Small shops and snack bars sell hot food that was cooked earlier. They need a countertop food warming display cabinet that keeps the food hot and in full view, so that it sells and stays safe to eat. It doesn't cook or reheat.

It stands on a 600 mm deep counter among other appliances and runs up to 12 hours a day, in steam and grease, in a room at 15 to 30 °C. Staff reach the food from both the front and the rear, and one person moves the cabinet and cleans it every evening. Food has to stay in place when the cabinet is opened. The user sets the warmth by hand and must be able to read the air temperature inside.

The maker builds catering equipment. It cuts, folds, presses, machines and welds metal, bends wire, and forms and machines plastics. Outside firms supply castings, mouldings, extrusions, glass, coatings and electrical parts.

| Item | Target or limit |
|---|---|
| Yearly volume | 2,000 |
| Size when shut, without cord | at most 510 wide, 540 deep, 700 mm high |
| Mass | at most 20 kg |
| Food space | at least 0.24 m² in all, for items 100 mm tall |
| Food load | 9 kg, spread evenly |
| Food temperature | held at 57 °C or above |
| Supply | 120 V, 60 Hz, NEMA 5-15 outlet; at most 750 W |
| Access, front and rear | at least 300 wide by 280 mm high |
| Pull to open | at most 15 N |
| Cleaning | doors and food supports come out without tools |
| Touch safety | a 12 mm finger can't reach the heating element or moving parts |
| Fault | a stuck temperature control doesn't damage the cabinet |

# The design

**Two levels of food in a small footprint**

The walls, posts, doors and knobs take about 31 mm of the width and 58 mm of the depth. At the size limits that leaves 479 × 482 mm, or 0.23 m², so a single level misses the 0.24 m² even if food covers it to the walls. I use two shelves in a cabinet 426 mm square inside.

Each shelf has 29 wires at 12.7 mm pitch and a flat run of about 372 mm: 0.358 × 0.372 = 0.133 m², or 0.27 m² for both. They stand 125 mm apart, which leaves 116 mm for food, square to the shelf, after the wires and rods. They fall 9° to the rear and end in a 45° upturn, so food rests against the upturn and doesn't roll out at the front.

I size each shelf for 50 N. The front and rear cross rods, 4.8 mm thick, take 25 N each over 377 mm. As pinned beams they see 25 × 377 / 8 / 10.9 = 108 MPa, about half the yield of 304 stainless. A shelf wire, 2.7 mm thick, takes 50 / 29 = 1.7 N over about 392 mm and sees 1.7 × 392 / 8 / 1.93 = 43 MPa. The middle rod stops short of the frames; it only shares the load between the wires.

**Heat from above, moved by a blower**

A heater under the floor would be simple, but crumbs and fat would fall through its air slots onto the element. I put it over the ceiling. Hot air would stay up there, so a cross-flow blower draws chamber air through 21 slots in the deck, pushes it over a spiral element and sends it down through 28 slots in the deck's rear half, left and right. These air slots are 34 × 9 mm, too narrow for a 12 mm finger.

The clear walls and doors have about 0.67 m². At 5 W/m²K and 45 K above the room they lose 150 W. A 600 W element leaves the rest for warming up, opened doors and the other surfaces. With the 40 W lamp and 20 W blower the input is 660 W, or 5.5 A. I estimate 52 m³/h of air, which the element warms by 600 / (0.0144 × 0.96 × 1,007) = 43 K.

**Clear walls that one person can lift**

Walls and doors are 5 mm polycarbonate, 3.3 litres in all: 4.0 kg, against 8.3 kg for glass of the same thickness. The cabinet comes to an estimated 16.9 kg, so that glass would take it past 20 kg.

Three flat panels would need a joint at each rear corner. One strip, bent hot twice to a 6 mm inside radius, has none. Polycarbonate grows more than steel, so the screws to base and deck pass through 8 × 5.5 mm slots.

**Doors that clear the opening and lift off**

A sliding pair opens at most half the width, 255 mm at the size limit, which is short of 300. I hinge one door at the front and one at the rear. They swing to about 200° and 153°.

Each hinge has a 4 mm pin fixed in the door's leaf and standing loose in the cabinet's leaf. An open door lifts off after 22 mm. A shut door meets the canopy rim after 4 mm at the front and 13 mm at the rear, so it can't jump out. A magnet strip on the free edge holds to the magnetic 430 stainless closing post or rear strike. The 4 mm gap over the front door lets steam out.

**A canopy over the hot parts**

The heater unit, with a stainless heat shield over it, reaches 126 mm above the canopy's rim. A metal canopy would need four hips closed and would carry heat to the hand. I use flame-retardant polycarbonate, vacuum formed in one piece, with 3° of draft on the skirt. The duct's back stays 54 mm from it, with the shield between over the middle 160 mm.

The deck hangs on the side walls by its own lips, so it stays up when the canopy is off. Its front edge reaches close to the skirt and keeps steam out of the canopy.

**Controls below, heater above**

The rocker switch and thermostat sit in the base front, within easy reach. Five leads climb inside the hollow closing post. The thermostat switches the element only. A 150 °C cut-out on the heater box switches element, blower and lamp together.

The thermostat feels the floor from below, so it reacts late. Its dial therefore has plain marks, and a thermometer under the deck shows the air temperature.

**Processes at 2,000 a year**

Base, deck, posts and heater parts are laser cut and, except for the flat heater lid, folded: 1.52 mm for the base, 0.91 mm for the rest. This asks for one inside radius per thickness and open corners. The heater parts take tapping screws in pilot holes, so nobody has to hold a nut inside a duct.

Hinge leaves number 8,000 of each kind, enough for stamping dies. Rack and lamp guard are bent wire and straight rod, the guard with two flat strips of the 0.91 mm sheet, resistance welded where they cross. The rack stops are bent from the rack's 4.8 mm rod and TIG welded to the floor all round each leg, which leaves no crevice. Doors are routed from sheet, and the edge trims are sawn from an extruded channel. The post cap is moulded.

Blower, element, cut-out, thermostat, switch, lamp, thermometer, cord set, knobs, feet and fasteners are bought.

**Order of assembly**

The deck is built up on the bench: lamp housing, heater box with element and cut-out, blower, duct, wiring and shield. The rack stops are welded to the base, and the controls go into it. The wall is screwed on, then the posts, and food-grade silicone fills the floor's side and rear edges and the corners between them so that they wipe clean. After the cabinet leaves, the deck is lowered in, the leads are run and the post is capped. Cover, feet and canopy follow, then the rack and the doors.

**Check against the brief**

- Volume: not costed; the dies, the forming tool and the cap's mould have to pay back over 2,000 cabinets a year.
- Size: met, at 457 wide, 484 deep over both knobs and 625 mm high with feet.
- Mass: estimated at 16.9 kg; to be tested on the scale.
- Food space: met, with 0.27 m² and 116 mm of height.
- Food load: met by the sums above for rods and wires, at 50 N a shelf.
- Food at 57 °C: to be tested, with food on both shelves and the room at 15 °C.
- Steam and grease, 12 hours a day: not shown. The blower draws both into the duct, which opens only with tools. How often it needs cleaning has to be worked out, or a grease filter added under the intake slots.
- Supply: met, at 660 W.
- Access: met. The rear is the smaller, at 340 × 317 mm beside its strike.
- Pull to open: to be tested. The magnet should hold with some 10 N.
- Cleaning: met. The doors lift off and the rack comes out at the front, lifted 16 mm over its stops.
- Touch safety: met, with 9 mm slots and a close lamp guard. With only two long wires under the bulb, 30 mm apart, a finger could pass between them and touch it. The guard has seven, 13 mm apart, and a strip 6 mm high along the front and the rear, so every gap is under 10 mm. Each strip leaves 8 mm under the deck, where a 3.2 mm wire at the same height would leave 9.5 mm. This costs some light: the seven hide 3.2 / 13 = 25% of the lamp's window.
- Stuck control: to be tested. I expect the cut-out to open with the chamber at some 110 °C. That is past the thermometer's 100 °C scale; unless its maker allows this heat, it must give way to one that stands it. The air then leaves the heater at some 150 °C, about where polycarbonate softens; if the walls by the outlets or the canopy come near that, the cut-out must open lower.

Some weak spots remain. The rack stands loose so that it comes out easily, and a heavy pan would drag it along. A stop on the floor in front of each frame holds it back, and staff lift the rack over both. The frames' lower bends reach 10.4 mm up and would ride over a lower stop, so the stops' bars lie 13 mm up, against the upright rods; this height has to be tested with a heavy pan. The cut-out resets itself, so a stuck thermostat shows only as a cabinet that runs too hot and cycles. The lamp goes out at each trip, so a notice on the base front tells staff to unplug a cabinet whose lamp keeps going out and coming back, and to have it repaired. The rear door shuts about 0.5° short of parallel, which leaves a thin wedge of a gap.

design.py (build123d, millimetres) builds the pieces and their assembly, and ends with product, the parts list, where each made piece names the folder of its shop programs. Its other words: bodies: what moves as one, the first standing still; joins: how the copies of a body hold; joints: a tree, each at 0 in the pose drawn; holds_by: the pair that keeps a setting, or hand, or load; lifts_off: kept on by its weight, or free to be pulled out; stops: copies that meet at the end of a range; cables: drawn only; order: each copy with the way it comes from, and how far; show: about six seconds of the product at work; in_place: wound, tied or threaded where it sits; carries: the load of its use; yearly: how many are made in a year; spec: the ratings, loads, sizes and flows of such a product. Part 1 of 2:

FILE: design.py
from math import atan, cos, degrees, hypot, radians, sin, tan

from build123d import *


# Stock and screw holes
T, BEND_R = 0.91, 1  # folded sheet
BASE_T, BASE_R = 1.52, 1.6  # the base stands on feet that are set in from its sides
PANEL, BOND = 5, 0.5  # clear polycarbonate, and the silicone between it and a door's trim
CLEAR, PANEL_HOLE = 4.5, 5  # for M4
PILOT, SMALL_PILOT = 3.2, 2.3  # for tapping screws 4.2 and 2.9
WALL_SLOT, HINGE_SLOT = (8, 5.5), (8, 25.4 * 3 / 16)  # the wall grows with heat; a door is levelled at its lower hinge

# Cabinet; heights count from the base's lower edge
HALF, FLOOR, CEILING, WALL_H, WALL_R = 213, 25, 373, 394, 6
WALL = HALF + PANEL
FIT = 0.5  # between the wall and the two trays, base and deck
TRAY = HALF - FIT
FLAT = TRAY - T - BEND_R  # where the deck's bends begin
CORNER = HALF - WALL_R  # where the wall's bends begin
WALL_FRONT = -211
SIDE_Y, LOW_Z, HIGH_Z = 163, 12.5, 386  # wall screws
REAR_X = (-65, 65)  # upper screws at the rear
OPENING_W, OPENING_Z, OPENING_R = 342, (33, 350), 10  # rear opening
RETURN, RETURN_FRONT, COVER_LIPS, COVER_SPAN = 34, -184, (20, 7), (-160, 25)  # underside
FOOT_H, FOOT_AT, FOOT_SEAT = 20, (186, 172), 5.6
DIAL_X, SWITCH_X, CORD_X, EARTH_X = 54, 134, 166, 184
DIAL, TICKS, TICK_R, TICK_L, DIAL_TURN = (38, 22, 0.61), 7, 9, 2, 270
SWITCH_CUT, SWITCH_DEEP, SWITCH_TAB, SWITCH_TILT, CORD_CUT = (28, 11), 22, 9, 10, (14, 12.6)
RATING, RATING_AT = (62, 16, 0.3), (128, -202.5)
NOTICE, NOTICE_X = (150, 16, 0.3), -100
GROMMET_Y, GROMMET_D = -198, 12.7
LUG_X = 10  # keeps the thermostat from turning with its knob

# Posts and the wire way
POST_W, POST_D, POST_H, POST_FLANGE, POST_LIP = 15.5, 25, 371.3, 42, 8
POST_SCREW_Y, POST_SCREW_Z = 34, (82, 324)
CAP_T, CAP_D, CAP_H, CAP_AT, CAP_BORE, CAP_PLUG, CAP_PLAY = 1.5, 13.5, 9.5, (8, 7.5), 10, 3, 0.25
NOTCH_D, NOTCH_H = 25.4 * 5 / 8, 8.5  # the skirt's notch over the cap
WAY_IN, WAY_OUT, WAY_R = (POST_D - T, LOW_Z + 9), (14, WALL_H - POST_H + 1), 3  # the wall's notches for the leads

# Canopy
CANOPY_T = 2.8  # as thinned by forming
CANOPY_H, SKIRT_H, SKIRT_HOLE, SKIRT_PLAY = 231, 30, 6, 0.5
SKIRT_DRAFT = 3  # to leave the forming tool
ROOF_BASE, ROOF_TOP, RIDGE_R, VALLEY_R = 205, 70, 8, 5
SKIRT = WALL + SKIRT_PLAY + CANOPY_T + (WALL_H - CEILING) * tan(radians(SKIRT_DRAFT))

# Hinges and doors; a door's x runs from the pin to the free edge, y up, z outward
LEAF_T, LEAF_L, LEAF_W, LEAF_SCREW, LEAF_PITCH, CURL = 1.9, 50, 26, 18.5, 31, 290
LEAF_NOTCH, NOTCH_R, LEAF_R = 4.6, 1, 2
PIN_D, PIN_L, PIN_GRIP, PIN_PLAY, HINGE_Z = 4, 43, 0.05, 0.2, (74, 314)
PIN_TIP, PIN_TAPER, PIN_SUNK = 2, 3, (4, 0)  # the lower pin stands out further, and finds its knuckle first
TRIM_W, TRIM_T, MAGNET_W, MAGNET_T = 13, 1, 10, 1.5
DOOR_EDGE, DOOR_R, KNOB_IN, KNOB_WASHER = 6, 5, 28, 0.8
FRONT_DOOR, FRONT_OPEN = (450, 24, 369), 60  # reach, bottom, top; degrees
REAR_DOOR, REAR_OPEN = (362, 26, 360), 55.5
STRIKE_W, STRIKE_LIP, STRIKE_L = 16, 5, OPENING_Z[1] - OPENING_Z[0] - 2 * OPENING_R
DOOR_OUT = (PIN_D - PIN_GRIP) / 2
DOOR_IN = DOOR_OUT - PANEL
LEAF_OUT = (PIN_D + PIN_PLAY) / 2 + LEAF_T
DOOR_STAND = BOND + TRIM_T + MAGNET_T - DOOR_IN  # from the pin to the magnet's face
FRONT_PIN, REAR_PIN = (-WALL - LEAF_OUT, -HALF - DOOR_STAND), (183, WALL + LEAF_OUT)

# Rack; heights count from the middle of its runners
ROD_D, WIRE_D, FRAME_R, WIRE_R = 4.8, 2.7, 8, 4.5
RACK_X, RACK_Y, RACK_H, SHELF_Z, SHELF_FALL = 188.5, 201, 294, (63, 188), 9
WIRES, WIRE_PITCH, WIRE_NOSE, WIRE_RUN, WIRE_TAIL, TAIL_RISE = 29, 12.7, 3, 372, 36, 45
CROSS_L, MIDDLE_L = 385, 365
STOP_W, STOP_H, STOP_X, STOP_GAP = 40, 13, 186, 1  # wide enough for a rack that stands off centre
SET_DOWN = 0.04
ROD_Y = RACK_Y - ROD_D + SET_DOWN

# Heater deck; heights count from its upper face
DECK_RIM, DECK_GAP, DECK_LIP, DECK_R, APRON, FLANGE, SEAM = 19, 20, (5, 1.2), 3, (21, 8), 14, 0.2
SLOT, SLOT_PITCH, SLOT_ROWS, OUTLET_X = (34, 9), (40, 12), 7, 125  # 6060 mm2 in, 8080 out
HOUSING, LAMP_WINDOW, LAMP_Z, NIPPLE_D = (170, 80, 48), (164, 74), 18, 10
STAND, STAND_Y, STAND_SCREW_Y, INLET = (156, 88, 30), -86, 30, (116, 56)
BLOWER, WHEEL_D, WHEEL_Z, BLOWER_SCREW = (124, 84, 78), 60, 36, (69, 34)
BOX_W, BOX_L, BOX_H, BOX_Y, BOX_SCREW = 124, 102, 60, 7, (48, 20)
COIL_X, COIL_R, COIL_TURNS, COIL_H, SHEATH_D, COIL_SCREW, COIL_PLATE = 52, (19, 38), 5.5, 41, 6, 14, (1.5, 4.5)
LIMIT_AT, LIMIT_PITCH = (26, 26), 24  # past the coil, in the heated air
DUCT_H, DUCT_TOP, DUCT_BASE, DUCT_SCREW = 110, (68, 24), (178, 96), (70, 32)  # top and base: half the width, and the depth
DUCT_Y = BOX_Y + BOX_L / 2
OUTLET_Y = DUCT_Y + DUCT_BASE[1] / 2
SHIELD_W, SHIELD_H, SHIELD_Y, SHIELD_SCREW = 160, 124, (-190, -120, 90, 174), 55
BLOCK_AT, BLOCK_PITCH, POLE, TAB_PITCH, EARTH_AT = (-150, -10), 38, 5.5, 10, (-183, -60)
CLIPS, CLIP_D, CLIP_T, CLIP_SCREW = [(172, -190), (100, -145), (-110, -145)], 7, 0.8, 11.5
LEAD_D, BUNDLE_R = 2.2, 1.9
THERMOMETER_Y, THERMOMETER_PITCH = -165, 130
GUARD_D, GUARD_R, GUARD_H, GUARD_Y, GUARD_PITCH = 3.2, 4.4, 24, (-56, 41), (40, 13)
RUNNERS, STRIP = 7, (156, 6, T)  # these keep a 12 mm finger off the bulb
HOOK_X, HOOK_Z, HOOK_TOE, HOOK_SLOT, EYE_L = 68, -13, 10, (15, 5), 9.5
EYE_Y = GUARD_Y[1] + EYE_L
PLUG_AT, PLUG_L = (140, -395), 29

X, Y, Z = Vector(1, 0, 0), Vector(0, 1, 0), Vector(0, 0, 1)
LOW, HIGH = (Align.CENTER, Align.CENTER, Align.MIN), (Align.CENTER, Align.CENTER, Align.MAX)
SIDES, FLIP = (-1, 1), Rot(180, 0, 0)


def facing(way, points):
    """Places whose z points along way: a screw's head, a nut's free side."""
    return [Plane(p, z_dir=way).location for p in points]


def upright(x, y, z, heading):
    """A place whose y points up and whose x heads so many degrees round from +x."""
    return Pos(x, y, z) * Rot(0, 0, heading) * Rot(90, 0, 0)


def wall_screws(out, z, rear):
    """Two places on each side, left first, and then those at the rear."""
    return [*(upright(s * out, y * SIDE_Y, z, 90 * s) for s in SIDES for y in SIDES), *(upright(x, out, z, 180) for x in rear)]


def behind(place, grip):
    """The place of the nut for a screw at place."""
    return place * Pos(0, 0, -grip) * FLIP


def holes(places, d, depth=2 * T):
    with Locations(*places):
        Cylinder(d / 2, 2 * depth, mode=Mode.SUBTRACT)


def folded(plane, points, width, t=T, radius=BEND_R):
    """A strip of sheet, centred on plane, that lies to the left of the line through points."""
    line = [Vector(p) for p in points]
    lefts = [Z.cross(b - a).normalized() for a, b in zip(line, line[1:])]
    other = [p + (a + b) * t / (1 + a.dot(b)) for p, a, b in zip(line, lefts[:1] + lefts, lefts + lefts[-1:])]
    with BuildPart() as strip:
        with BuildSketch(plane):
            Polygon(*line, *other[::-1], align=None)
        extrude(amount=width / 2, both=True)
        for a, b, *corner in zip(lefts, lefts[1:], line[1:], other[1:]):
            inner, outer = corner[::-1] if a.cross(b).Z > 0 else corner
            for point, r in ((inner, radius), (outer, radius + t)):
                fillet(strip.edges().sort_by_distance(plane.from_local_coords(point))[0], r)
    return strip.part


def bent_rod(points, d, radius):
    with BuildPart() as rod:
        with BuildLine():
            FilletPolyline(*points, radius=radius)
        with BuildSketch(Plane(points[0], z_dir=Vector(points[1]) - Vector(points[0]))):
            Circle(d / 2)
        sweep()
    return rod.part


def turned(*profile):
    with BuildPart() as piece:
        with BuildSketch(Plane.XZ):
            Polygon(*profile, align=None)
        revolve(axis=Axis.Z)
    return piece.part


# Where things stand
BODY = Pos(0, 0, FOOT_H + T)
DECK = BODY * Pos(0, 0, CEILING + T)
ON_STAND = DECK * Pos(0, STAND_Y, STAND[2])
IN_BOX = DECK * Pos(0, BOX_Y, HOUSING[2])
LAMP = DECK * Pos(HOUSING[0] / 2 - T, 0, LAMP_Z) * Rot(0, -90, 0)
RACK = BODY * Pos(0, 0, FLOOR + ROD_D / 2)
DOORS = [BODY * upright(*FRONT_PIN, 0, -FRONT_OPEN), BODY * upright(*REAR_PIN, 0, 180 - REAR_OPEN)]
JAMBS = [BODY * upright(*FRONT_PIN, 0, 90), BODY * upright(*REAR_PIN, 0, 0)]
DIAL_AT, SWITCH_AT, CORD_AT, EARTH_SCREW_AT, FRONT_SCREW_AT = (upright(x, -HALF, LOW_Z, 0) for x in (DIAL_X, SWITCH_X, CORD_X, EARTH_X, 0))
CAP_BACK = Plane((PANEL, 0, 0), z_dir=X.rotate(Axis.Y, 1))  # the cap's drafted face against the wall
EARTH_TABS = [upright(HALF + POST_W - T, POST_D / 2 - HALF, 60, -90) * Rot(0, 0, 180), Pos(EARTH_X, -160, FLOOR - BASE_T) * FLIP]  # in the post, under the floor
EARTH_RINGS = [behind(BODY * EARTH_SCREW_AT, BASE_T), DECK * Pos(EARTH_AT) * Rot(0, 0, -60)]
GROMMET_AT = upright(TRAY, GROMMET_Y, LOW_Z, 90)
PIN_PROFILE = [(0, 0), (PIN_D / 2 - 0.3, 0), (PIN_D / 2, 0.6), (PIN_D / 2, PIN_L - PIN_TAPER), (PIN_TIP / 2, PIN_L), (0, PIN_L)]
HINGE_SCREWS = [(LEAF_SCREW, z + s * LEAF_PITCH / 2) for z in HINGE_Z for s in SIDES]
POST_SCREWS = [place for s in SIDES for place in facing(s * X, [(s * WALL, POST_SCREW_Y - HALF, z) for z in POST_SCREW_Z])]
LOW_SCREWS, HIGH_SCREWS = wall_screws(WALL, LOW_Z, [0]), wall_screws(WALL, HIGH_Z, REAR_X)
FEET = [Pos(x * FOOT_AT[0], y * FOOT_AT[1], -T) for x in SIDES for y in SIDES]
STAND_SCREWS = [(x * (STAND[0] + FLANGE) / 2, y * STAND_SCREW_Y) for x in SIDES for y in SIDES]
BLOWER_SCREWS = [(x * BLOWER_SCREW[0], y * BLOWER_SCREW[1]) for x in SIDES for y in SIDES]
BOX_SCREWS = [(s * BOX_SCREW[0], BOX_SCREW[1]) for s in SIDES]
LID_SCREWS = [(s * (BOX_W + FLANGE) / 2, 0, BOX_H) for s in SIDES]
COIL_ENDS = [(-COIL_R[0], (BOX_H - COIL_H) / 2), (COIL_R[1], (BOX_H + COIL_H) / 2)]
ELEMENT_SCREWS = facing(-X, [(-BOX_W / 2, y - s * COIL_SCREW, z) for s, (y, z) in zip(SIDES, COIL_ENDS)])
LIMIT = upright(-BOX_W / 2, *LIMIT_AT, -90)
LIMIT_SCREWS = [LIMIT * Pos(s * LIMIT_PITCH / 2, 0) for s in SIDES]
DUCT_SCREWS = [(s * DUCT_SCREW[0], FLANGE / 2 + T) for s in SIDES]
HOOD_SCREWS = [*((x * (DUCT_BASE[0] + FLANGE / 2), DUCT_BASE[1] / 2 + y * DUCT_SCREW[1]) for x in SIDES for y in SIDES), (0, DUCT_BASE[1] + FLANGE / 2)]
SHIELD_SCREWS = [(s * SHIELD_SCREW, y) for y in (SHIELD_Y[0] - FLANGE / 2, SHIELD_Y[-1] + FLANGE / 2) for s in SIDES]
BLOCK_SCREWS = [(BLOCK_AT[0], BLOCK_AT[1] + s * BLOCK_PITCH / 2) for s in SIDES]
THERMOMETER_SCREWS = [(s * THERMOMETER_PITCH / 2, THERMOMETER_Y) for s in SIDES]
CLIP_SCREWS = [(x, y - CLIP_SCREW) for x, y in CLIPS]


def from_below(points, under=0, y=0):
    return [DECK * Pos(p[0], p[1] + y, -T - under) * FLIP for p in points]


# The heads of the heater unit's tapping screws, by what they hold
TAPPED = {
    "blower": [ON_STAND * Pos(x, y, 1) for x, y in BLOWER_SCREWS],
    "stand": from_below(STAND_SCREWS, y=STAND_Y),
    "box": [IN_BOX * Pos(x, y, -T) * FLIP for x, y in BOX_SCREWS],
    "lid": [IN_BOX * Pos(x, y, z + T) for x, y, z in LID_SCREWS],
    "duct": from_below(DUCT_SCREWS, y=DUCT_Y),
    "hood": from_below(HOOD_SCREWS, y=DUCT_Y),
    "thermometer": from_below(THERMOMETER_SCREWS, under=1),
    "shield": from_below(SHIELD_SCREWS),
}
TAPPING_SCREWS = [(name, place) for name, places in TAPPED.items() for place in places]

# Centre lines of the bent wires
FRAME_PATH = [(0, 0.1, RACK_H), (0, RACK_Y, RACK_H), (0, RACK_Y, 0), (0, -RACK_Y, 0), (0, -RACK_Y, RACK_H), (0, -0.1, RACK_H)]  # its ends are butt welded to a closed loop
FALL, RISE = Y.rotate(Axis.X, -SHELF_FALL), Y.rotate(Axis.X, TAIL_RISE)
CROSSING = (ROD_D + WIRE_D) / 2 - SET_DOWN
ON_ROD = X.cross(FALL) * CROSSING
KNEE = ON_ROD + FALL * WIRE_RUN  # upturned end
SHELF_PATH = [ON_ROD - FALL * WIRE_NOSE, KNEE, KNEE + RISE * WIRE_TAIL]
UNDER_TAIL = KNEE - X.cross(RISE) * CROSSING
REAR_ROD = UNDER_TAIL + RISE * (2 * ROD_Y - UNDER_TAIL.Y) / RISE.Y
MIDDLE_ROD = FALL * ROD_Y / FALL.Y
STOP_PATH = [(s * STOP_W / 2, 0, z) for s in SIDES for z in [STOP_H, 0][::s]]
RIB_Y = (GUARD_Y[0] + GUARD_D - SET_DOWN, GUARD_Y[1] - GUARD_D + SET_DOWN)
STRIPS_AT = [upright(0, y - s * (GUARD_D / 2 - SET_DOWN), -GUARD_H / 2, turn) for s, y, turn in zip(SIDES, RIB_Y, (180, 0))]  # inside the ribs
RIB_PATH = [(0, RIB_Y[0], -T), (0, RIB_Y[0], -GUARD_H), (0, RIB_Y[1], -GUARD_H), (0, RIB_Y[1], -T)]
RUNNER_PATH = [(s * LAMP_WINDOW[0] / 2, 0, z) for s in SIDES for z in [GUARD_D - SET_DOWN - GUARD_H, -3][::s]]
HOOK_PATH = [(s * HOOK_X, y, z) for s in SIDES for y, z in [(0, HOOK_Z), (0, GUARD_D / 2), (-HOOK_TOE, GUARD_D / 2)][::s]]


# Cabinet
def make_base():
    bend, stock = BASE_T + BASE_R, (BASE_T, BASE_R)
    with BuildPart() as base:
        with Locations((0, -FIT / 2, FLOOR)):
            Box(2 * (TRAY - bend), HALF + TRAY - 2 * bend, BASE_T, align=HIGH)
        add(folded(Plane.XZ, [(TRAY - RETURN, 0), (TRAY, 0), (TRAY, FLOOR), (-TRAY, FLOOR), (-TRAY, 0), (RETURN - TRAY, 0)], 2 * CORNER, *stock))
        with Locations((0, RETURN_FRONT, 0)):  # the returns end behind the controls
            Box(2 * HALF, HALF, bend, align=(Align.CENTER, Align.MAX, Align.MIN), mode=Mode.SUBTRACT)
        add(folded(Plane.YZ, [(-CORNER - BASE_T, FLOOR), (-HALF, FLOOR), (-HALF, 0)], 2 * TRAY, *stock))
        add(folded(Plane.YZ, [(TRAY, 0), (TRAY, FLOOR), (0, FLOOR)], 2 * CORNER, *stock))
        with BuildSketch(Plane(SWITCH_AT)):
            Rectangle(*SWITCH_CUT)
        with BuildSketch(Plane(CORD_AT)):
            Circle(CORD_CUT[0] / 2)
            Rectangle(*CORD_CUT, mode=Mode.INTERSECT)
        extrude(amount=-BASE_T, mode=Mode.SUBTRACT)
        holes([DIAL_AT], 8.2)
        holes([DIAL_AT * Pos(LUG_X, 0)], 3)
        holes([GROMMET_AT], GROMMET_D)
        holes([EARTH_SCREW_AT, FRONT_SCREW_AT, *LOW_SCREWS], CLEAR, PANEL + 2 * BASE_T)
        holes(FEET, 5.5, 2 * BASE_T)
    return base.part


def make_sealant():
    """Beds the wall on the base, fills the floor's corners and its rounded edges flush, and shuts the closing post's seam."""
    with BuildPart() as sealant:
        with BuildSketch() as plan:
            with Locations((0, BASE_T / 2)):
                Rectangle(2 * HALF, 2 * HALF - BASE_T)
            fillet(plan.vertices().group_by(Axis.Y)[-1], WALL_R)
        extrude(amount=FLOOR)
        with BuildSketch():
            with Locations((0, -FIT / 2)):
                RectangleRounded(2 * (TRAY - BASE_T), HALF + TRAY - 2 * BASE_T, BASE_R)
        extrude(amount=FLOOR - BASE_T, mode=Mode.SUBTRACT)
        add(make_base(), mode=Mode.SUBTRACT)
        with Locations((0, -CORNER - BASE_T, 0)):  # the floor's front edge stays bare
            Box(2 * TRAY, WALL_R, FLOOR, align=(Align.CENTER, Align.MAX, Align.MIN), mode=Mode.SUBTRACT)
        with Locations((HALF, -HALF, 0)):  # the leads' way
            Box(2 * BASE_T + 2 * FIT, 2 * WAY_IN[0], 2 * WAY_IN[1], mode=Mode.SUBTRACT)
        holes(LOW_SCREWS, CLEAR, PANEL + 2 * BASE_T)
        with Locations((HALF, T - HALF, WAY_IN[1])):
            Box(PANEL, WALL_FRONT + HALF - T, POST_H - 1 - WAY_IN[1], align=Align.MIN)
    return sealant.part


def make_bottom_cover():
    front, rear = BASE_T - HALF, TRAY - BASE_T - 0.5
    with BuildPart() as cover:
        Box(2 * HALF, 2 * (rear - T - BEND_R), T, align=HIGH)
        lips = [(front, COVER_LIPS[0]), (front, -T), (rear, -T), (rear, COVER_LIPS[1])]
        add(folded(Plane.YZ.offset(sum(COVER_SPAN) / 2), lips, COVER_SPAN[1] - COVER_SPAN[0]))
        with BuildSketch():  # shuts the foot of the closing post, in which the leads rise
            with Locations((HALF + POST_W / 2 - 1.5, POST_D / 2 - HALF)):
                RectangleRounded(POST_W + 2, POST_D - 1, 2)
        extrude(amount=-T)
        holes(FEET, 6)
        holes([FRONT_SCREW_AT], PANEL_HOLE, 2 * BASE_T)
    return cover.part


def make_enclosure():
    with BuildPart() as wall:
        with BuildSketch():
            with BuildLine():
                FilletPolyline((WALL, WALL_FRONT), (WALL, WALL), (-WALL, WALL), (-WALL, WALL_FRONT), radius=WALL_R + PANEL)
                offset(amount=PANEL, side=Side.LEFT)
            make_face()
        extrude(amount=WALL_H)
        with BuildSketch(Plane.XZ.offset(-WALL)):
            with Locations((0, sum(OPENING_Z) / 2)):
                RectangleRounded(OPENING_W, OPENING_Z[1] - OPENING_Z[0], OPENING_R)
        with BuildSketch(Plane.YZ.offset(HALF)):  # the leads pass into the closing post and out of it
            with Locations((-HALF, 0)):
                RectangleRounded(2 * WAY_IN[0], 2 * WAY_IN[1], WAY_R)
            with Locations((-HALF, WALL_H)):
                RectangleRounded(2 * WAY_OUT[0], 2 * WAY_OUT[1], WAY_R)
        extrude(amount=PANEL, mode=Mode.SUBTRACT)
        hinge_holes = [BODY.inverse() * jamb * Pos(*p, LEAF_OUT) for jamb in JAMBS for p in HINGE_SCREWS]
        holes([*POST_SCREWS, *hinge_holes], PANEL_HOLE, PANEL)
        with BuildSketch(*[Plane(place) for place in LOW_SCREWS + HIGH_SCREWS]):
            SlotOverall(*WALL_SLOT)
        extrude(amount=-PANEL, mode=Mode.SUBTRACT)
    return wall.part


def make_hinge_post():
    with BuildPart() as post:
        add(folded(Plane.XY.offset(POST_H / 2), [(-POST_W, POST_LIP), (-POST_W, 0), (T, 0), (T, POST_FLANGE)], POST_H))
        with Locations((-BEND_R, 0, 0)):  # the inner flange ends above the floor
            Box(POST_W, POST_FLANGE, FLOOR + 0.3, align=Align.MIN, mode=Mode.SUBTRACT)
        with Locations(*[(-PANEL - LEAF_T / 2, 0, z) for z in HINGE_Z]):  # slots for the leaves
            Box(LEAF_T + 1.4, 2 * T, LEAF_L + 2, mode=Mode.SUBTRACT)
        holes(facing(X, [*((0, x - DOOR_STAND, z) for x, z in HINGE_SCREWS), *((0, POST_SCREW_Y, z) for z in POST_SCREW_Z)]), CLEAR)
    return post.part


def make_closing_post():
    with BuildPart() as post:
        add(folded(Plane.XY.offset(POST_H / 2), [(0, 0), (POST_W, 0), (POST_W, POST_D), (PANEL + T, POST_D), (PANEL + T, POST_FLANGE)], POST_H))
        holes(facing(X, [(PANEL, POST_SCREW_Y, z) for z in POST_SCREW_Z]), CLEAR)
    return post.part

def make_post_cap():
    """Closes the post; the leads turn inward under its round hood, and the canopy keeps it in."""
    with BuildPart() as cap:
        with Locations((POST_W / 2, POST_D / 2)):
            Box(POST_W, POST_D, CAP_T, align=LOW)
        fillet(cap.edges().filter_by(Axis.Z), T + BEND_R)
        with BuildSketch():  # plug
            with Locations((POST_W / 2, POST_D / 2)):
                RectangleRounded(POST_W - 2 * (T + CAP_PLAY), POST_D - 2 * (T + CAP_PLAY), 2)
                RectangleRounded(POST_W - 2 * (T + CAP_T), POST_D - 2 * (T + CAP_T), 0.75, mode=Mode.SUBTRACT)
        extrude(amount=-CAP_PLUG)
        with Locations(CAP_AT):
            Cone(CAP_D / 2 - 0.1, CAP_D / 2 - 0.3, CAP_H, align=LOW)
            fillet(cap.edges().group_by(Axis.Z)[-1], 1.5)
            Cone(CAP_BORE / 2, CAP_BORE / 2 - 0.2, CAP_H - CAP_T, align=LOW, mode=Mode.SUBTRACT)
        fillet(cap.edges().filter_by_position(Axis.Z, CAP_T, CAP_H).filter_by(GeomType.CIRCLE).filter_by(lambda e: e.is_closed and e.is_interior), 0.5)
        with BuildSketch(Plane.YZ.offset(PANEL)):
            with Locations((CAP_AT[1], 0)):
                Trapezoid(CAP_BORE - 1, CAP_H - CAP_T, 88, align=(Align.CENTER, Align.MIN))
        extrude(amount=CAP_AT[0] - PANEL, mode=Mode.SUBTRACT)
        split(bisect_by=Plane.YZ.offset(PANEL))
        split(bisect_by=CAP_BACK)
    return cap.part


def canopy_form(inset, trim=0):
    """The solid inside the canopy's outer face (inset 0) or its inner face; trim: how far it runs on below the rim."""
    slope = atan((CANOPY_H - SKIRT_H) / (ROOF_BASE - ROOF_TOP))
    shoulder = SKIRT_H - inset
    with BuildPart() as form:
        with BuildSketch(Plane.XY.offset(-trim)):
            Rectangle(*2 * [2 * (SKIRT - inset + trim * tan(radians(SKIRT_DRAFT)))])
        extrude(amount=shoulder + trim, taper=SKIRT_DRAFT)
        fillet(form.edges() - form.edges().group_by(Axis.Z)[0], RIDGE_R - inset)
        with BuildPart() as roof:
            with BuildSketch(Plane.XY.offset(shoulder)):
                Rectangle(*2 * [2 * (ROOF_BASE - inset * tan(slope / 2))])
            extrude(amount=CANOPY_H - SKIRT_H, taper=90 - degrees(slope))
            fillet(roof.edges() - roof.edges().group_by(Axis.Z)[0], RIDGE_R - inset)
        ledge = form.faces().filter_by(Plane.XY).sort_by(Axis.Z)[1]
        fillet(ledge.inner_wires()[0].edges(), VALLEY_R + inset)
    return form.part


def make_canopy():
    with BuildPart() as canopy:
        add(canopy_form(0))
        add(canopy_form(CANOPY_T), mode=Mode.SUBTRACT)
        holes(wall_screws(SKIRT, HIGH_Z - CEILING, REAR_X), SKIRT_HOLE, PANEL)
        with Locations((HALF + CAP_AT[0], CAP_AT[1] - HALF)):
            Cylinder(NOTCH_D / 2, NOTCH_H, align=LOW, mode=Mode.SUBTRACT)
    return canopy.part


def make_dial_plate():
    with BuildPart() as plate:
        with BuildSketch():
            RectangleRounded(*DIAL[:2], 1)
            Circle(4.1, mode=Mode.SUBTRACT)
        extrude(amount=DIAL[2])
        with BuildSketch(Plane.XY.offset(DIAL[2])):  # ticks
            with PolarLocations(TICK_R, TICKS, 90 - DIAL_TURN / 2, DIAL_TURN, endpoint=True):
                Rectangle(TICK_L, 0.2)
        extrude(amount=-0.3, mode=Mode.SUBTRACT)
    return plate.part


def plain_plate(length, width, thickness):
    with BuildPart() as plate:
        with BuildSketch():
            RectangleRounded(length, width, 1)
        extrude(amount=thickness)
    return plate.part


def make_rating_plate():
    return plain_plate(*RATING)


def make_lamp_notice():  # printed: LAMP GOES OUT AND COMES BACK? / UNPLUG THE CABINET AND HAVE IT REPAIRED
    return plain_plate(*NOTICE)


def make_strike():
    return folded(Plane.XY, [(T + BEND_R, -STRIKE_LIP), (T + BEND_R, T), (-STRIKE_W, T)], STRIKE_L)


# Doors
def knob_at(door):
    return door[0] - KNOB_IN, (door[1] + door[2]) / 2


def door_panel(door):
    reach, bottom, top = door
    with BuildPart() as panel:
        with BuildSketch() as outline:
            with Locations((DOOR_EDGE, bottom)):
                Rectangle(reach - TRIM_T - DOOR_EDGE, top - bottom, align=Align.MIN)
            fillet(outline.vertices().group_by(Axis.X)[0], DOOR_R)
            with Locations(*HINGE_SCREWS[:2]):
                SlotOverall(*HINGE_SLOT, mode=Mode.SUBTRACT)
        extrude(amount=-PANEL)
        holes([*HINGE_SCREWS[2:], knob_at(door)], PANEL_HOLE, PANEL)
    return panel.part


def make_front_door():
    return door_panel(FRONT_DOOR)


def make_rear_door():
    return door_panel(REAR_DOOR)


def edge_trim(door):
    with BuildPart() as trim:
        with BuildSketch(Plane.XZ):
            Rectangle(TRIM_W, PANEL + 2 * (BOND + TRIM_T), align=(Align.MAX, Align.CENTER))
            with Locations((-TRIM_T, 0)):
                Rectangle(TRIM_W, PANEL + 2 * BOND, align=(Align.MAX, Align.CENTER), mode=Mode.SUBTRACT)
        extrude(amount=door[1] - door[2])
    return trim.part


def make_front_trim():
    return edge_trim(FRONT_DOOR)


def make_rear_trim():
    return edge_trim(REAR_DOOR)


def hinge_leaf(bore, hand):
    """A leaf with a knuckle over half its length: the upper half (hand 1) or the lower."""
    with BuildPart() as leaf:
        with BuildSketch(Plane.XY.offset(bore / 2)) as plate:
            with Locations((LEAF_NOTCH, 0)):
                Rectangle(LEAF_W - LEAF_NOTCH, LEAF_L, align=(Align.MIN, Align.CENTER))
            with Locations((0, hand * LEAF_L / 4)):
                Rectangle(LEAF_W, LEAF_L / 2, align=(Align.MIN, Align.CENTER))
            fillet(plate.vertices().group_by(Axis.X)[1], NOTCH_R)
            fillet(plate.vertices().group_by(Axis.X)[-1], LEAF_R)
            with Locations(*[(LEAF_SCREW, s * LEAF_PITCH / 2) for s in SIDES]):
                Circle(CLEAR / 2, mode=Mode.SUBTRACT)
        extrude(amount=LEAF_T)
        revolve(leaf.faces().sort_by(Axis.X)[0], Axis((0, 0, 0), -Y), CURL)
    return leaf.part


def make_door_leaf():
    return hinge_leaf(PIN_D - PIN_GRIP, 1)


def make_cabinet_leaf():
    return hinge_leaf(PIN_D + PIN_PLAY, -1)


def make_hinge_pin():  # knurled where the door's knuckle grips it
    return turned(*PIN_PROFILE)


# Rack and lamp guard
def straight_rod(length):
    with BuildPart() as rod:
        Cylinder(ROD_D / 2, length, rotation=(0, 90, 0))
    return rod.part


def make_rack_frame():
    return bent_rod(FRAME_PATH, ROD_D, FRAME_R)


def make_cross_rod():
    return straight_rod(CROSS_L)


def make_middle_rod():
    return straight_rod(MIDDLE_L)


def make_shelf_wire():
    return bent_rod(SHELF_PATH, WIRE_D, WIRE_R)


def make_rack_stop():
    """Stands on the floor; its bar meets the rack's frame above the frame's lower bend."""
    return bent_rod(STOP_PATH, ROD_D, FRAME_R)


def make_guard_rib():
    return bent_rod(RIB_PATH, GUARD_D, GUARD_R)


def make_guard_runner():
    return bent_rod(RUNNER_PATH, GUARD_D, GUARD_R)


def make_guard_strip():
    return plain_plate(*STRIP)


def make_guard_hook_rail():
    return bent_rod(HOOK_PATH, GUARD_D, GUARD_R)


def make_guard_eye_rail():
    with BuildPart() as rail:
        with BuildLine():
            FilletPolyline((-HOOK_X, 0), (-GUARD_R, 0), (-GUARD_R, EYE_L), radius=GUARD_R)
            mirror(about=Plane.YZ)
            CenterArc((0, EYE_L), GUARD_R, 0, 180)
        with BuildSketch(Plane.YZ.offset(-HOOK_X)):
            Circle(GUARD_D / 2)
        sweep()
    return rail.part


# Heater deck
def make_deck():
    """Hangs on the side walls by two lips, so it stays up when the canopy's screws are out. In front it reaches the skirt, and keeps steam out of the canopy."""
    top, (reach, fall) = WALL_H - CEILING - T, DECK_LIP
    with BuildPart() as deck:
        with BuildSketch() as plate:
            with Locations((0, (TRAY - WALL) / 2)):
                Rectangle(2 * FLAT, 2 * FLAT + WALL - TRAY)
            fillet(plate.vertices(), DECK_R)
        extrude(amount=-T)
        add(folded(Plane.YZ, [(-WALL, DECK_RIM), (-WALL, -T), (TRAY, -T), (TRAY, DECK_RIM)], 2 * CORNER))
        sides = [(s * x, z) for s in SIDES for x, z in [(TRAY, -T), (TRAY, top + fall), (TRAY + reach, top)][::s]]
        add(folded(Plane.XZ.offset(-DECK_GAP / 2), sides, 2 * CORNER - DECK_GAP))
        # an apron shuts the wall's notch, and the leads pass over its bend
        add(folded(Plane.XZ.offset(-WALL_FRONT - APRON[0] / 2), [(TRAY, -APRON[1]), (TRAY, 0), (CORNER, 0)], APRON[0]))
        with BuildSketch():
            with Locations((0, STAND_Y)), GridLocations(*SLOT_PITCH, 3, SLOT_ROWS):
                SlotOverall(*SLOT)
            with Locations(*[(s * OUTLET_X, OUTLET_Y) for s in SIDES]), GridLocations(*SLOT_PITCH, 2, SLOT_ROWS):
                SlotOverall(*SLOT)
            with Locations(*[(s * HOOK_X, GUARD_Y[0] + HOOK_SLOT[0] / 2 - 4) for s in SIDES]):
                SlotOverall(*HOOK_SLOT, rotation=90)
            RectangleRounded(*LAMP_WINDOW, 4)
        extrude(amount=-T, mode=Mode.SUBTRACT)
        through = [DECK.inverse() * place for name in ("stand", "duct", "hood", "shield") for place in TAPPED[name]]
        holes([*through, *CLIP_SCREWS, *BLOCK_SCREWS, EARTH_AT, (0, EYE_Y)], CLEAR)
        holes(THERMOMETER_SCREWS, PILOT)
        holes([DECK.inverse() * BODY * place for place in HIGH_SCREWS], CLEAR, PANEL + 2 * T)
    return deck.part


def footed_box(length, width, height):
    """A box that is open below, with a foot at each end."""
    x, y, bend = length / 2, width / 2, 2 * (T + BEND_R)
    with BuildPart() as box:
        add(folded(Plane.XZ, [(x + FLANGE, T), (x, T), (x, height), (-x, height), (-x, T), (-x - FLANGE, T)], width - bend))
        add(folded(Plane.YZ, [(y, SEAM), (y, height), (-y, height), (-y, SEAM)], length - bend))
    return box.part


def make_lamp_housing():
    with BuildPart() as housing:
        add(footed_box(*HOUSING))
        holes(facing(X, [(HOUSING[0] / 2, 0, LAMP_Z)]), NIPPLE_D + 0.4)
        holes([(x, y + BOX_Y, HOUSING[2]) for x, y in BOX_SCREWS], CLEAR)
    return housing.part


def make_blower_stand():
    with BuildPart() as stand:
        add(footed_box(*STAND))
        with BuildSketch(Plane.XY.offset(STAND[2])):
            RectangleRounded(*INLET, 4)
        extrude(amount=-T, mode=Mode.SUBTRACT)
        holes([*STAND_SCREWS, *((x, y, STAND[2]) for x, y in BLOWER_SCREWS)], PILOT)
    return stand.part


def make_heater_box():
    x = BOX_W / 2
    with BuildPart() as box:
        add(folded(Plane.XZ, [(-x - FLANGE, BOX_H - T), (-x, BOX_H - T), (-x, 0), (x, 0), (x, BOX_H - T), (x + FLANGE, BOX_H - T)], BOX_L))
        holes(facing(X, [(-x, y, z) for y, z in COIL_ENDS]), SHEATH_D + 2)
        holes(ELEMENT_SCREWS, CLEAR)
        holes(BOX_SCREWS + LID_SCREWS, PILOT)
        holes(LIMIT_SCREWS, SMALL_PILOT)
    return box.part


def make_heater_lid():
    with BuildPart() as lid:
        add(plain_plate(BOX_W + 2 * FLANGE, BOX_L, T))
        holes([(x, y) for x, y, _ in LID_SCREWS], CLEAR)
    return lid.part


def duct_slope(k):
    """The angle of the hood's sides (k = 0) or its back."""
    return atan((DUCT_H - T) / (DUCT_BASE[k] - DUCT_TOP[k]))


def make_duct_front():
    top, foot, gap = DUCT_H - T - SEAM, 2 * (DUCT_SCREW[0] + FLANGE), 2
    slope = duct_slope(0)
    toe = DUCT_BASE[0] - (gap - T) / tan(slope) - (T + SEAM) / sin(slope)
    brow = toe - (top - gap) / tan(slope)
    with BuildPart() as front:
        with BuildSketch(Plane.XZ):
            Polygon((-toe, SEAM), (toe, SEAM), (toe, gap), (brow, top), (-brow, top), (-toe, gap), align=None)
            Rectangle(foot + 2 * T, 2 * (T + gap), mode=Mode.SUBTRACT)  # relief at the ends of the foot
            with Locations((0, HOUSING[2] + BOX_H / 2 - gap / 2)):
                RectangleRounded(BOX_W - 2 * gap, BOX_H - 3 * gap, 4, mode=Mode.SUBTRACT)
        extrude(amount=-T)
        add(folded(Plane.YZ, [(0, FLANGE), (0, 0), (FLANGE + T, 0)], foot))
        holes(DUCT_SCREWS, PILOT)
    return front.part


def hood_side(k):
    """A side (k = 0) or the back of the hood with its foot, falling along +x; its edges meet the neighbours' on the hips."""
    slope, bend, (top, base) = duct_slope(k), T + BEND_R, (DUCT_TOP[k], DUCT_BASE[k])
    run, own, other = (DUCT_H - T) / sin(slope), tan(slope / 2), tan(duct_slope(1 - k) / 2)
    start, end = bend * own + T, run - BEND_R * own
    near, far = (DUCT_TOP[1 - k] - T * other - SEAM / 2 + (DUCT_BASE[1 - k] - DUCT_TOP[1 - k]) * (s - T * own) / run for s in (start, end))
    brow = DUCT_TOP[1 - k] - bend * other
    with BuildPart() as side:
        add(folded(Plane.XZ, [(base + FLANGE, T), (base, T), (top, DUCT_H), (0, DUCT_H)], 2 * far))
        with BuildSketch(Plane((top, 0, DUCT_H), x_dir=(cos(slope), 0, -sin(slope)), z_dir=(sin(slope), 0, cos(slope)))):
            Polygon((-top, brow), (start, brow), (start, near), (end, far), (end, far + T), (-top, far + T), align=None)
            mirror(about=Plane.XZ)
        extrude(amount=top, both=True, mode=Mode.SUBTRACT)
    return side.part


def make_duct_hood():
    """Falls to both sides and the rear; its back, which the hot air meets, runs 54 mm inside the canopy."""
    with BuildPart() as hood:
        with PolarLocations(0, 2):
            add(hood_side(0))
        add(hood_side(1), rotation=(0, 0, 90))
        split(bisect_by=Plane.XZ, keep=Keep.BOTTOM)
        holes(HOOD_SCREWS, PILOT)
    return hood.part


def make_heat_shield():
    """Arches over blower, heater and hood, with air on both sides."""
    toe, brow, back, heel = SHIELD_Y
    with BuildPart() as shield:
        add(folded(Plane.YZ, [(toe - FLANGE, 0), (toe, 0), (brow, SHIELD_H), (back, SHIELD_H), (heel, 0), (heel + FLANGE, 0)], SHIELD_W))
        holes(SHIELD_SCREWS, PILOT)
    return shield.part


# Bought units
def make_blower():
    length, width, height = BLOWER
    with BuildPart() as blower:
        with BuildSketch(Plane.YZ) as scroll:
            Rectangle(width, height, align=(Align.CENTER, Align.MIN))
            fillet(scroll.vertices().group_by(Axis.Y)[-1].sort_by(Axis.X)[0], 38)
        extrude(amount=length / 2, both=True)
        with BuildSketch(Plane.YZ):
            add(scroll.sketch_local)
            offset(amount=-1)
        extrude(amount=length / 2 - 1, both=True, mode=Mode.SUBTRACT)
        Box(length + 2 * FLANGE, width, 1, align=LOW)
        Box(*INLET, 4, mode=Mode.SUBTRACT)
        with Locations((0, width / 2, 22)):  # outlet
            Box(length - 4, 4, height - 24, align=LOW, mode=Mode.SUBTRACT)
        holes(BLOWER_SCREWS, CLEAR)
        with Locations(Pos(-length / 2, 0, WHEEL_Z) * Rot(0, -90, 0)):  # motor: bearings, stack, coil, tabs
            Cylinder(9, 42, align=LOW)
            with Locations((8, 0, 14)):
                Box(50, 48, 16, align=LOW)
            with Locations((28, 0, 22)):
                Box(26, 28, 32)
            with Locations((34, -8, 42), (34, 8, 42)):
                Box(0.8, 6.3, 8)
        with Locations((0, 0, WHEEL_Z)):
            Cylinder(2.55, 2 * length, rotation=(0, 90, 0), mode=Mode.SUBTRACT)
    return blower.part


def make_blower_wheel():
    length = BLOWER[0] - 3
    with BuildPart() as wheel:
        with BuildSketch():
            with PolarLocations(WHEEL_D / 2 - 4, 18):
                Rectangle(7, 0.6, rotation=30)
        extrude(amount=length / 2 - 1, both=True)
        with Locations((0, 0, 0.5 - length / 2), (0, 0, length / 2 - 0.5)):
            Cylinder(WHEEL_D / 2, 1)
        with Locations((0, 0, -length / 2)):
            Cylinder(2.5, 3, align=HIGH)
        with Locations((0, 0, length / 2)):
            Cylinder(2.5, 58, align=LOW)
        with Locations((0, 0, length / 2 + 54)):  # the motor's cooling fan
            Cylinder(7, 7)
            with PolarLocations(15, 4):
                Box(20, 12, 0.8, rotation=(25, 0, 0))
    return wheel.part


def make_element():
    wall, spread = T - BOX_W / 2, COIL_R[1] - COIL_R[0]
    with BuildPart() as element:
        with BuildLine(Pos(wall + COIL_X, 0, COIL_ENDS[0][1]) * Rot(0, 0, -90)) as coil:
            Helix(hypot(spread, COIL_H) / COIL_TURNS, COIL_H, COIL_R[0], cone_angle=degrees(atan(spread / COIL_H)))
        with BuildSketch(coil.line.edge() ^ 0):
            Circle(SHEATH_D / 2 - 0.2)
        sweep(is_frenet=True)
        for s, (y, z) in zip(SIDES, COIL_ENDS):
            with Locations(upright(wall, y, z, -90)):  # cold end, mounting plate, tab
                Cylinder(SHEATH_D / 2, COIL_X + 0.5, align=HIGH)
                Cylinder(SHEATH_D / 2, 12, align=LOW)
                Box(0.8, 6.3, 22, align=LOW)
                with Locations((s * COIL_SCREW / 2, 0)):
                    Box(2 * COIL_SCREW, 14, COIL_PLATE[0], align=HIGH)
                with Locations((s * COIL_SCREW, 0)):  # nut
                    Cylinder(4, COIL_PLATE[1], align=HIGH)
        holes(ELEMENT_SCREWS, 4, T + COIL_PLATE[1])
    return element.part


def make_high_limit():
    with BuildPart() as switch:
        with BuildSketch():
            SlotOverall(32, 8)
        extrude(amount=0.6)
        Cylinder(8.1, 4.5, align=LOW)
        Cylinder(7.5, 13, align=LOW)
        with Locations((0, -6), (0, 6)):
            Box(6.3, 0.8, 22, align=LOW)
        holes([(s * LIMIT_PITCH / 2, 0) for s in SIDES], 3.4)
    return switch.part


def make_terminal_block():
    with BuildPart() as block:
        Box(4 * TAB_PITCH, BLOCK_PITCH + 12, 4, align=LOW)
        with GridLocations(1, 2 * POLE, 1, 3):
            Box(4 * TAB_PITCH, 1.5, 16, align=LOW)
        with GridLocations(TAB_PITCH, 2 * POLE, 4, 2):
            Box(0.8, 6.3, 14, align=LOW)
        holes([(0, s * BLOCK_PITCH / 2) for s in SIDES], CLEAR, 4)
    return block.part


def make_socket():  # E26, on an M10x1 nipple
    return turned((5, 0), (15, 0), (17, 2), (17, 46), (13.2, 46), (13.2, 22), (0, 22), (0, 14), (5, 14))


def make_bulb():  # A15 with an E26 cap
    with BuildPart() as bulb:
        add(turned((0, 0), (5, 0), (13.2, 5), (13.2, 27), (21, 53.4), (0, 53.4)))
        with Locations((0, 0, 65)):
            Sphere(24)
    return bulb.part


def make_nipple():
    return turned((3.75, 0), (NIPPLE_D / 2, 0), (NIPPLE_D / 2, 18), (3.75, 18))

def make_thermometer():
    with BuildPart() as thermometer:
        Box(THERMOMETER_PITCH + 12, 12, 1, align=LOW)
        with Locations((0, 0, 1)):
            Box(THERMOMETER_PITCH - 16, 8, 20, align=LOW)
        fillet(thermometer.edges().filter_by(Axis.X).group_by(Axis.Z)[-1], 3)
        holes([(s * THERMOMETER_PITCH / 2, 0) for s in SIDES], CLEAR)
    return thermometer.part

def make_thermostat():
    with BuildPart() as thermostat:
        Cylinder(4, 4.6, align=LOW)
        with Locations((LUG_X, 0)):
            Cylinder(1.25, 1.3, align=LOW)
        with Locations((7, 0, -0.6), (7, 0, -16)):  # bracket and bimetal blade
            Box(36, 14, 1.2)
        with Locations((18, 0, 0)):  # ceramic stack
            Cylinder(5.5, 19, align=HIGH)
        with Locations((15, 0, -7), (15, 0, -12)):  # contact blades, which end in the tabs
            Box(48, 6.3, 0.8)
        holes([(0, 0)], 6.1, 5)
    return thermostat.part


def make_thermostat_spindle():  # 6 mm D shaft
    with BuildPart() as spindle:
        add(turned((0, -6.6), (1.5, -6.6), (1.5, -3), (4, -3), (4, -1.3), (3, -1.3), (3, 13.5), (0, 13.5)))
        with Locations((0, 3, 5.5)):
            Box(6, 3, 8, align=LOW, mode=Mode.SUBTRACT)
    return spindle.part


def make_thermostat_knob():
    with BuildPart() as knob:
        Cone(6.7, 6.3, 12, align=LOW)
        fillet(knob.edges().group_by(Axis.Z)[-1], 1)
        with BuildSketch():
            Circle(3)
            with Locations((0, 3)):
                Rectangle(6, 3, mode=Mode.SUBTRACT)
        extrude(amount=8, mode=Mode.SUBTRACT)
        with Locations((0, 0, 12)):  # dished face with a pointer line
            Cylinder(3.5, 1, mode=Mode.SUBTRACT)
            Box(0.8, 7, 1, align=(Align.CENTER, Align.MIN, Align.CENTER), mode=Mode.SUBTRACT)
    return knob.part


def make_switch():
    length, width = SWITCH_CUT
    with BuildPart() as switch:
        Box(length + 3, width + 3.5, 2, align=LOW)
        chamfer(switch.edges().group_by(Axis.Z)[-1], 0.6)
        Box(length - 0.2, width - 0.2, SWITCH_DEEP, align=HIGH)
        with BuildSketch(Plane.XZ):  # snap wedges
            Polygon((0, -BASE_T), (length / 2 + 0.5, -BASE_T), (length / 2 - 0.2, -9), (0, -9), align=None)
            mirror(about=Plane.YZ)
        extrude(amount=2.5, both=True)
        Box(length - 5, width - 2, 12, mode=Mode.SUBTRACT)
        with GridLocations(SWITCH_TAB, 1, 3, 1), Locations((0, 0, -SWITCH_DEEP)):
            Box(0.8, 6.3, 9, align=HIGH)
        with Locations(Rot(90, 0, 0)):
            Cylinder(0.85, width - 1, mode=Mode.SUBTRACT)
    return switch.part


def make_rocker():
    reach = SWITCH_CUT[0] / 2 - 3
    with BuildPart() as rocker:
        with BuildSketch(Plane.XZ):
            Circle(reach)
            Polygon((-reach, -2), (reach, -2), (reach, 4.5), (0, 2.5), (-reach, 4.5), align=None, mode=Mode.INTERSECT)
        extrude(amount=SWITCH_CUT[1] / 2 - 1.1, both=True)
        Cylinder(0.8, SWITCH_CUT[1] - 1.1, rotation=(90, 0, 0))
    return rocker.part


def make_strain_relief():
    with BuildPart() as bush:
        add(turned((4, -10.8), (6.1, -10.8), (7.5, -BASE_T), (6.9, -BASE_T), (6.9, 0), (4, 0)))
        Box(20, CORD_CUT[1] - 0.2, 24, mode=Mode.INTERSECT)
        add(turned((4, 0), (8.5, 0), (8.5, 4), (6.5, 7.2), (4, 7.2)))
        with Locations((-2.5, 0, 1), (2.5, 0, 1)):  # seams of the keeper that pinches the cord
            Box(0.4, 9, 7, align=(Align.CENTER, Align.MAX, Align.MIN), mode=Mode.SUBTRACT)
    return bush.part


def make_grommet():
    r = GROMMET_D / 2
    return turned((4.75, 1.6), (r + 1, 1.6), (r + 1, 0), (r - 0.1, 0), (r - 0.1, -BASE_T), (r + 0.5, -BASE_T), (r - 0.4, -8.7), (4.75, -8.7))


def make_plug():
    with BuildPart() as plug:
        with BuildSketch() as face:
            Polygon((-13, -12), (13, -12), (13, 1), (6, 4), (5, 12), (-5, 12), (-6, 4), (-13, 1), align=None)
            fillet(face.vertices(), 3.5)
        extrude(amount=-PLUG_L)
        chamfer(plug.edges().group_by(Axis.Z)[0], 2)
        with Locations((-6.35, -5), (6.35, -5)):  # NEMA 5-15P: two blades and the earth pin
            Box(1.52, 6.35, 17.5, align=LOW)
        with Locations((0, 6.9)):
            Cylinder(2.38, 20.6, align=LOW)
    return plug.part


def make_door_knob():
    with BuildPart() as knob:
        with BuildSketch(Plane.XZ):
            with BuildLine():
                Polyline((0, 18), (0, 12), (2, 12), (2, 0), (6.5, 0), (6.5, 6))
                TangentArc((6.5, 6), (10.5, 14), tangent=(0, 1))
                Line((10.5, 14), (10.5, 16))
                TangentArc((0, 18), (10.5, 16), tangent=(1, 0))
            make_face()
        revolve(axis=Axis.Z)
    return knob.part


def make_magnet_strip(door):
    with BuildPart() as strip:
        Box(MAGNET_W, door[2] - door[1], MAGNET_T, align=(Align.CENTER, Align.MIN, Align.MAX))
    return strip.part


def make_foot():
    return turned((2.65, 0), (12.5, 0), (10.6, 1.5 - FOOT_H), (9, -FOOT_H), (5.5, -FOOT_H), (5.5, -FOOT_SEAT), (2.65, -FOOT_SEAT))


def make_clip():
    with BuildPart() as clip:
        with BuildSketch(Plane.YZ):
            Rectangle(CLIP_SCREW + 5, 2 * CLIP_T, align=(Align.MAX, Align.MIN))
            with Locations((0, CLIP_T + CLIP_D / 2)):
                Circle(CLIP_T + CLIP_D / 2)
                Circle(CLIP_D / 2, mode=Mode.SUBTRACT)
        extrude(amount=5, both=True)
        holes([(0, -CLIP_SCREW)], CLEAR)
    return clip.part


def make_earth_tab():
    with BuildPart() as tab:
        with BuildSketch(Plane.YZ):
            Polygon((0, 0), (8, 0), (10, 2), (19, 2), (19, 2.8), (9.7, 2.8), (7.7, 0.8), (0, 0.8), align=None)
        extrude(amount=6.3 / 2, both=True)
    return tab.part


def make_ring_terminal():
    with BuildPart() as ring:
        with BuildSketch():
            Circle(4)
            Rectangle(8, 2.8, align=(Align.MIN, Align.CENTER))
            Circle(2.15, mode=Mode.SUBTRACT)
        extrude(amount=0.75)
        with Locations((9, 0, 1.7)):
            Cylinder(1.65, 5, rotation=(0, 90, 0))
    return ring.part


# Fasteners
def recessed(body, top, d):
    with BuildPart() as screw:
        add(body)
        with Locations((0, 0, top)), PolarLocations(0, 2, angular_range=180):
            Box(d, d / 4, d, mode=Mode.SUBTRACT)
    return screw.part


def make_pan_screw(length, d=4):
    r, (rim, head) = d / 2, {4: (4, 3.1), 5: (4.75, 3.7)}[d]
    return recessed(turned((0, -length), (0.78 * r, -length), (r, r / 4 - length), (r, 0), (rim, 0), (rim, 0.45 * head), (0.87 * rim, 0.77 * head), (0.6 * rim, head), (0, head)), head, d)


def make_tapping_screw(length, d=4.2):
    r, (rim, head) = d / 2, {2.9: (2.75, 2.4), 4.2: (4, 3.5)}[d]
    return recessed(turned((0, -length), (0.2 * r, -length), (r, 0.8 * d - length), (r, 0), (rim, 0), (rim, 0.55 * head), (0.65 * rim, head), (0, head)), head, d)


def make_countersunk_screw(length):
    return recessed(turned((0, -length), (1.55, -length), (2, 0.5 - length), (2, -2.2), (4.2, 0), (0, 0)), 0, 4)


def make_finishing_washer():
    return turned((2.3, 1.1), (4.2, 3), (5.5, 3), (6.6, 1.9), (7, 0), (2.3, 0))


def make_knob_washer():
    return turned((2.15, 0), (4.5, 0), (4.5, KNOB_WASHER), (2.15, KNOB_WASHER))


def make_nut(d, across, height, flange=0, collar=0, sides=6):
    """collar: the height over the nylon ring of a lock nut."""
    with BuildPart() as nut:
        with BuildSketch():
            RegularPolygon(across / 2, sides, major_radius=False, rotation=45 * (sides == 4))
        extrude(amount=height)
        if flange:
            add(turned((0, 0), (flange / 2, 0), (flange / 2, 0.8), (across / 2, 1.5), (0, 1.5)))
        if collar:
            add(turned((0, 0), (3.3, 0), (3.3, collar - 0.5), (2.8, collar), (0, collar)))
        holes([(0, 0)], d, height + collar)
    return nut.part


def make_thumb_screw():
    return turned((0, -8), (2, -8), (2, 0), (5, 0), (5, 6), (8, 6), (8, 9.5), (0, 9.5))


if __name__ == "__main__":
    m4, short, washer, ring = make_pan_screw(14), make_pan_screw(8), make_finishing_washer(), make_ring_terminal()
    lock_nut, serrated_nut, lamp_nut = make_nut(4, 7, 4, 10, 5.7), make_nut(4, 7, 4.6, 10), make_nut(NIPPLE_D, 14, 3)
    weld_nut, foot_nut = make_nut(4, 7, 3.5, sides=4), make_nut(5, 9, 4.2, sides=4)
    frame, rod, middle, wire = make_rack_frame(), make_cross_rod(), make_middle_rod(), make_shelf_wire()
    door_leaf, cabinet_leaf, pin, knob, foot = make_door_leaf(), make_cabinet_leaf(), make_hinge_pin(), make_door_knob(), make_foot()
    rib, runner, tab, clip, tapping = make_guard_rib(), make_guard_runner(), make_earth_tab(), make_clip(), make_tapping_screw(9.5)
    shelves = [RACK * Pos(0, -ROD_Y, z) for z in SHELF_Z]
    knobs = [place * Pos(knob_at(door)) for place, door in zip(DOORS, (FRONT_DOOR, REAR_DOOR))]
    front_edge, rear_edge = (place * Pos(door[0], door[1], DOOR_OUT - PANEL / 2) for place, door in zip(DOORS, (FRONT_DOOR, REAR_DOOR)))
    magnet = Pos(-TRIM_W / 2, 0, -PANEL / 2 - BOND - TRIM_T)
    on_skirt = wall_screws(SKIRT - (HIGH_Z - CEILING - 7) * tan(radians(SKIRT_DRAFT)), HIGH_Z, REAR_X)
    jamb_nuts = [jamb * Pos(*p, LEAF_OUT + PANEL + post) for jamb, post in zip(JAMBS, (T, 0)) for p in HINGE_SCREWS]
    assembly = Compound(children=[
        BODY * make_base(),  # Base-1
        BODY * make_bottom_cover(),  # Bottom cover-1
        BODY * make_enclosure(),  # Enclosure-1
        BODY * make_sealant(),  # Sealant-1
        BODY * Pos(-HALF, -HALF) * make_hinge_post(),  # Hinge post-1
        BODY * Pos(HALF, -HALF) * make_closing_post(),  # Closing post-1
        BODY * Pos(HALF, -HALF, POST_H) * make_post_cap(),  # Post cap-1
        BODY * Pos(0, 0, CEILING) * make_canopy(),  # Canopy-1
        BODY * Pos(-OPENING_W / 2, WALL, sum(OPENING_Z) / 2) * make_strike(),  # Strike-1
        BODY * Pos(*RATING_AT, FLOOR) * make_rating_plate(),  # Rating plate-1
        BODY * upright(NOTICE_X, -HALF, LOW_Z, 0) * make_lamp_notice(),  # Lamp notice-1
        *[BODY * Pos(s * STOP_X, -RACK_Y - ROD_D - STOP_GAP, FLOOR) * make_rack_stop() for s in SIDES],  # Rack stop
        *[BODY * place * foot for place in FEET],  # Foot
        *[BODY * behind(place, FOOT_SEAT) * make_pan_screw(14, 5) for place in FEET],  # Foot screw
        *[BODY * place * Pos(0, 0, T + BASE_T) * foot_nut for place in FEET],  # Foot nut
        BODY * FRONT_SCREW_AT * short,  # Cover screw-1
        BODY * behind(FRONT_SCREW_AT, BASE_T + T) * weld_nut,  # Cover nut-1
        *[BODY * place * washer for place in LOW_SCREWS + on_skirt],  # Finishing washer
        *[BODY * place * Pos(0, 0, 3) * make_countersunk_screw(14) for place in LOW_SCREWS],  # Wall screw
        *[BODY * place * Pos(0, 0, 3) * make_countersunk_screw(18) for place in on_skirt],  # Canopy screw
        *[BODY * behind(place, PANEL + FIT + BASE_T) * weld_nut for place in LOW_SCREWS],  # Wall nut
        *[BODY * behind(place, PANEL + FIT + T) * weld_nut for place in HIGH_SCREWS],  # Canopy nut
        *[BODY * place * Pos(0, 0, lift) * m4 for place, lift in zip(POST_SCREWS, (0, 0, T, T))],  # Post screw
        *[BODY * behind(place, PANEL + lift) * lock_nut for place, lift in zip(POST_SCREWS, (T, T, 0, 0))],  # Post nut
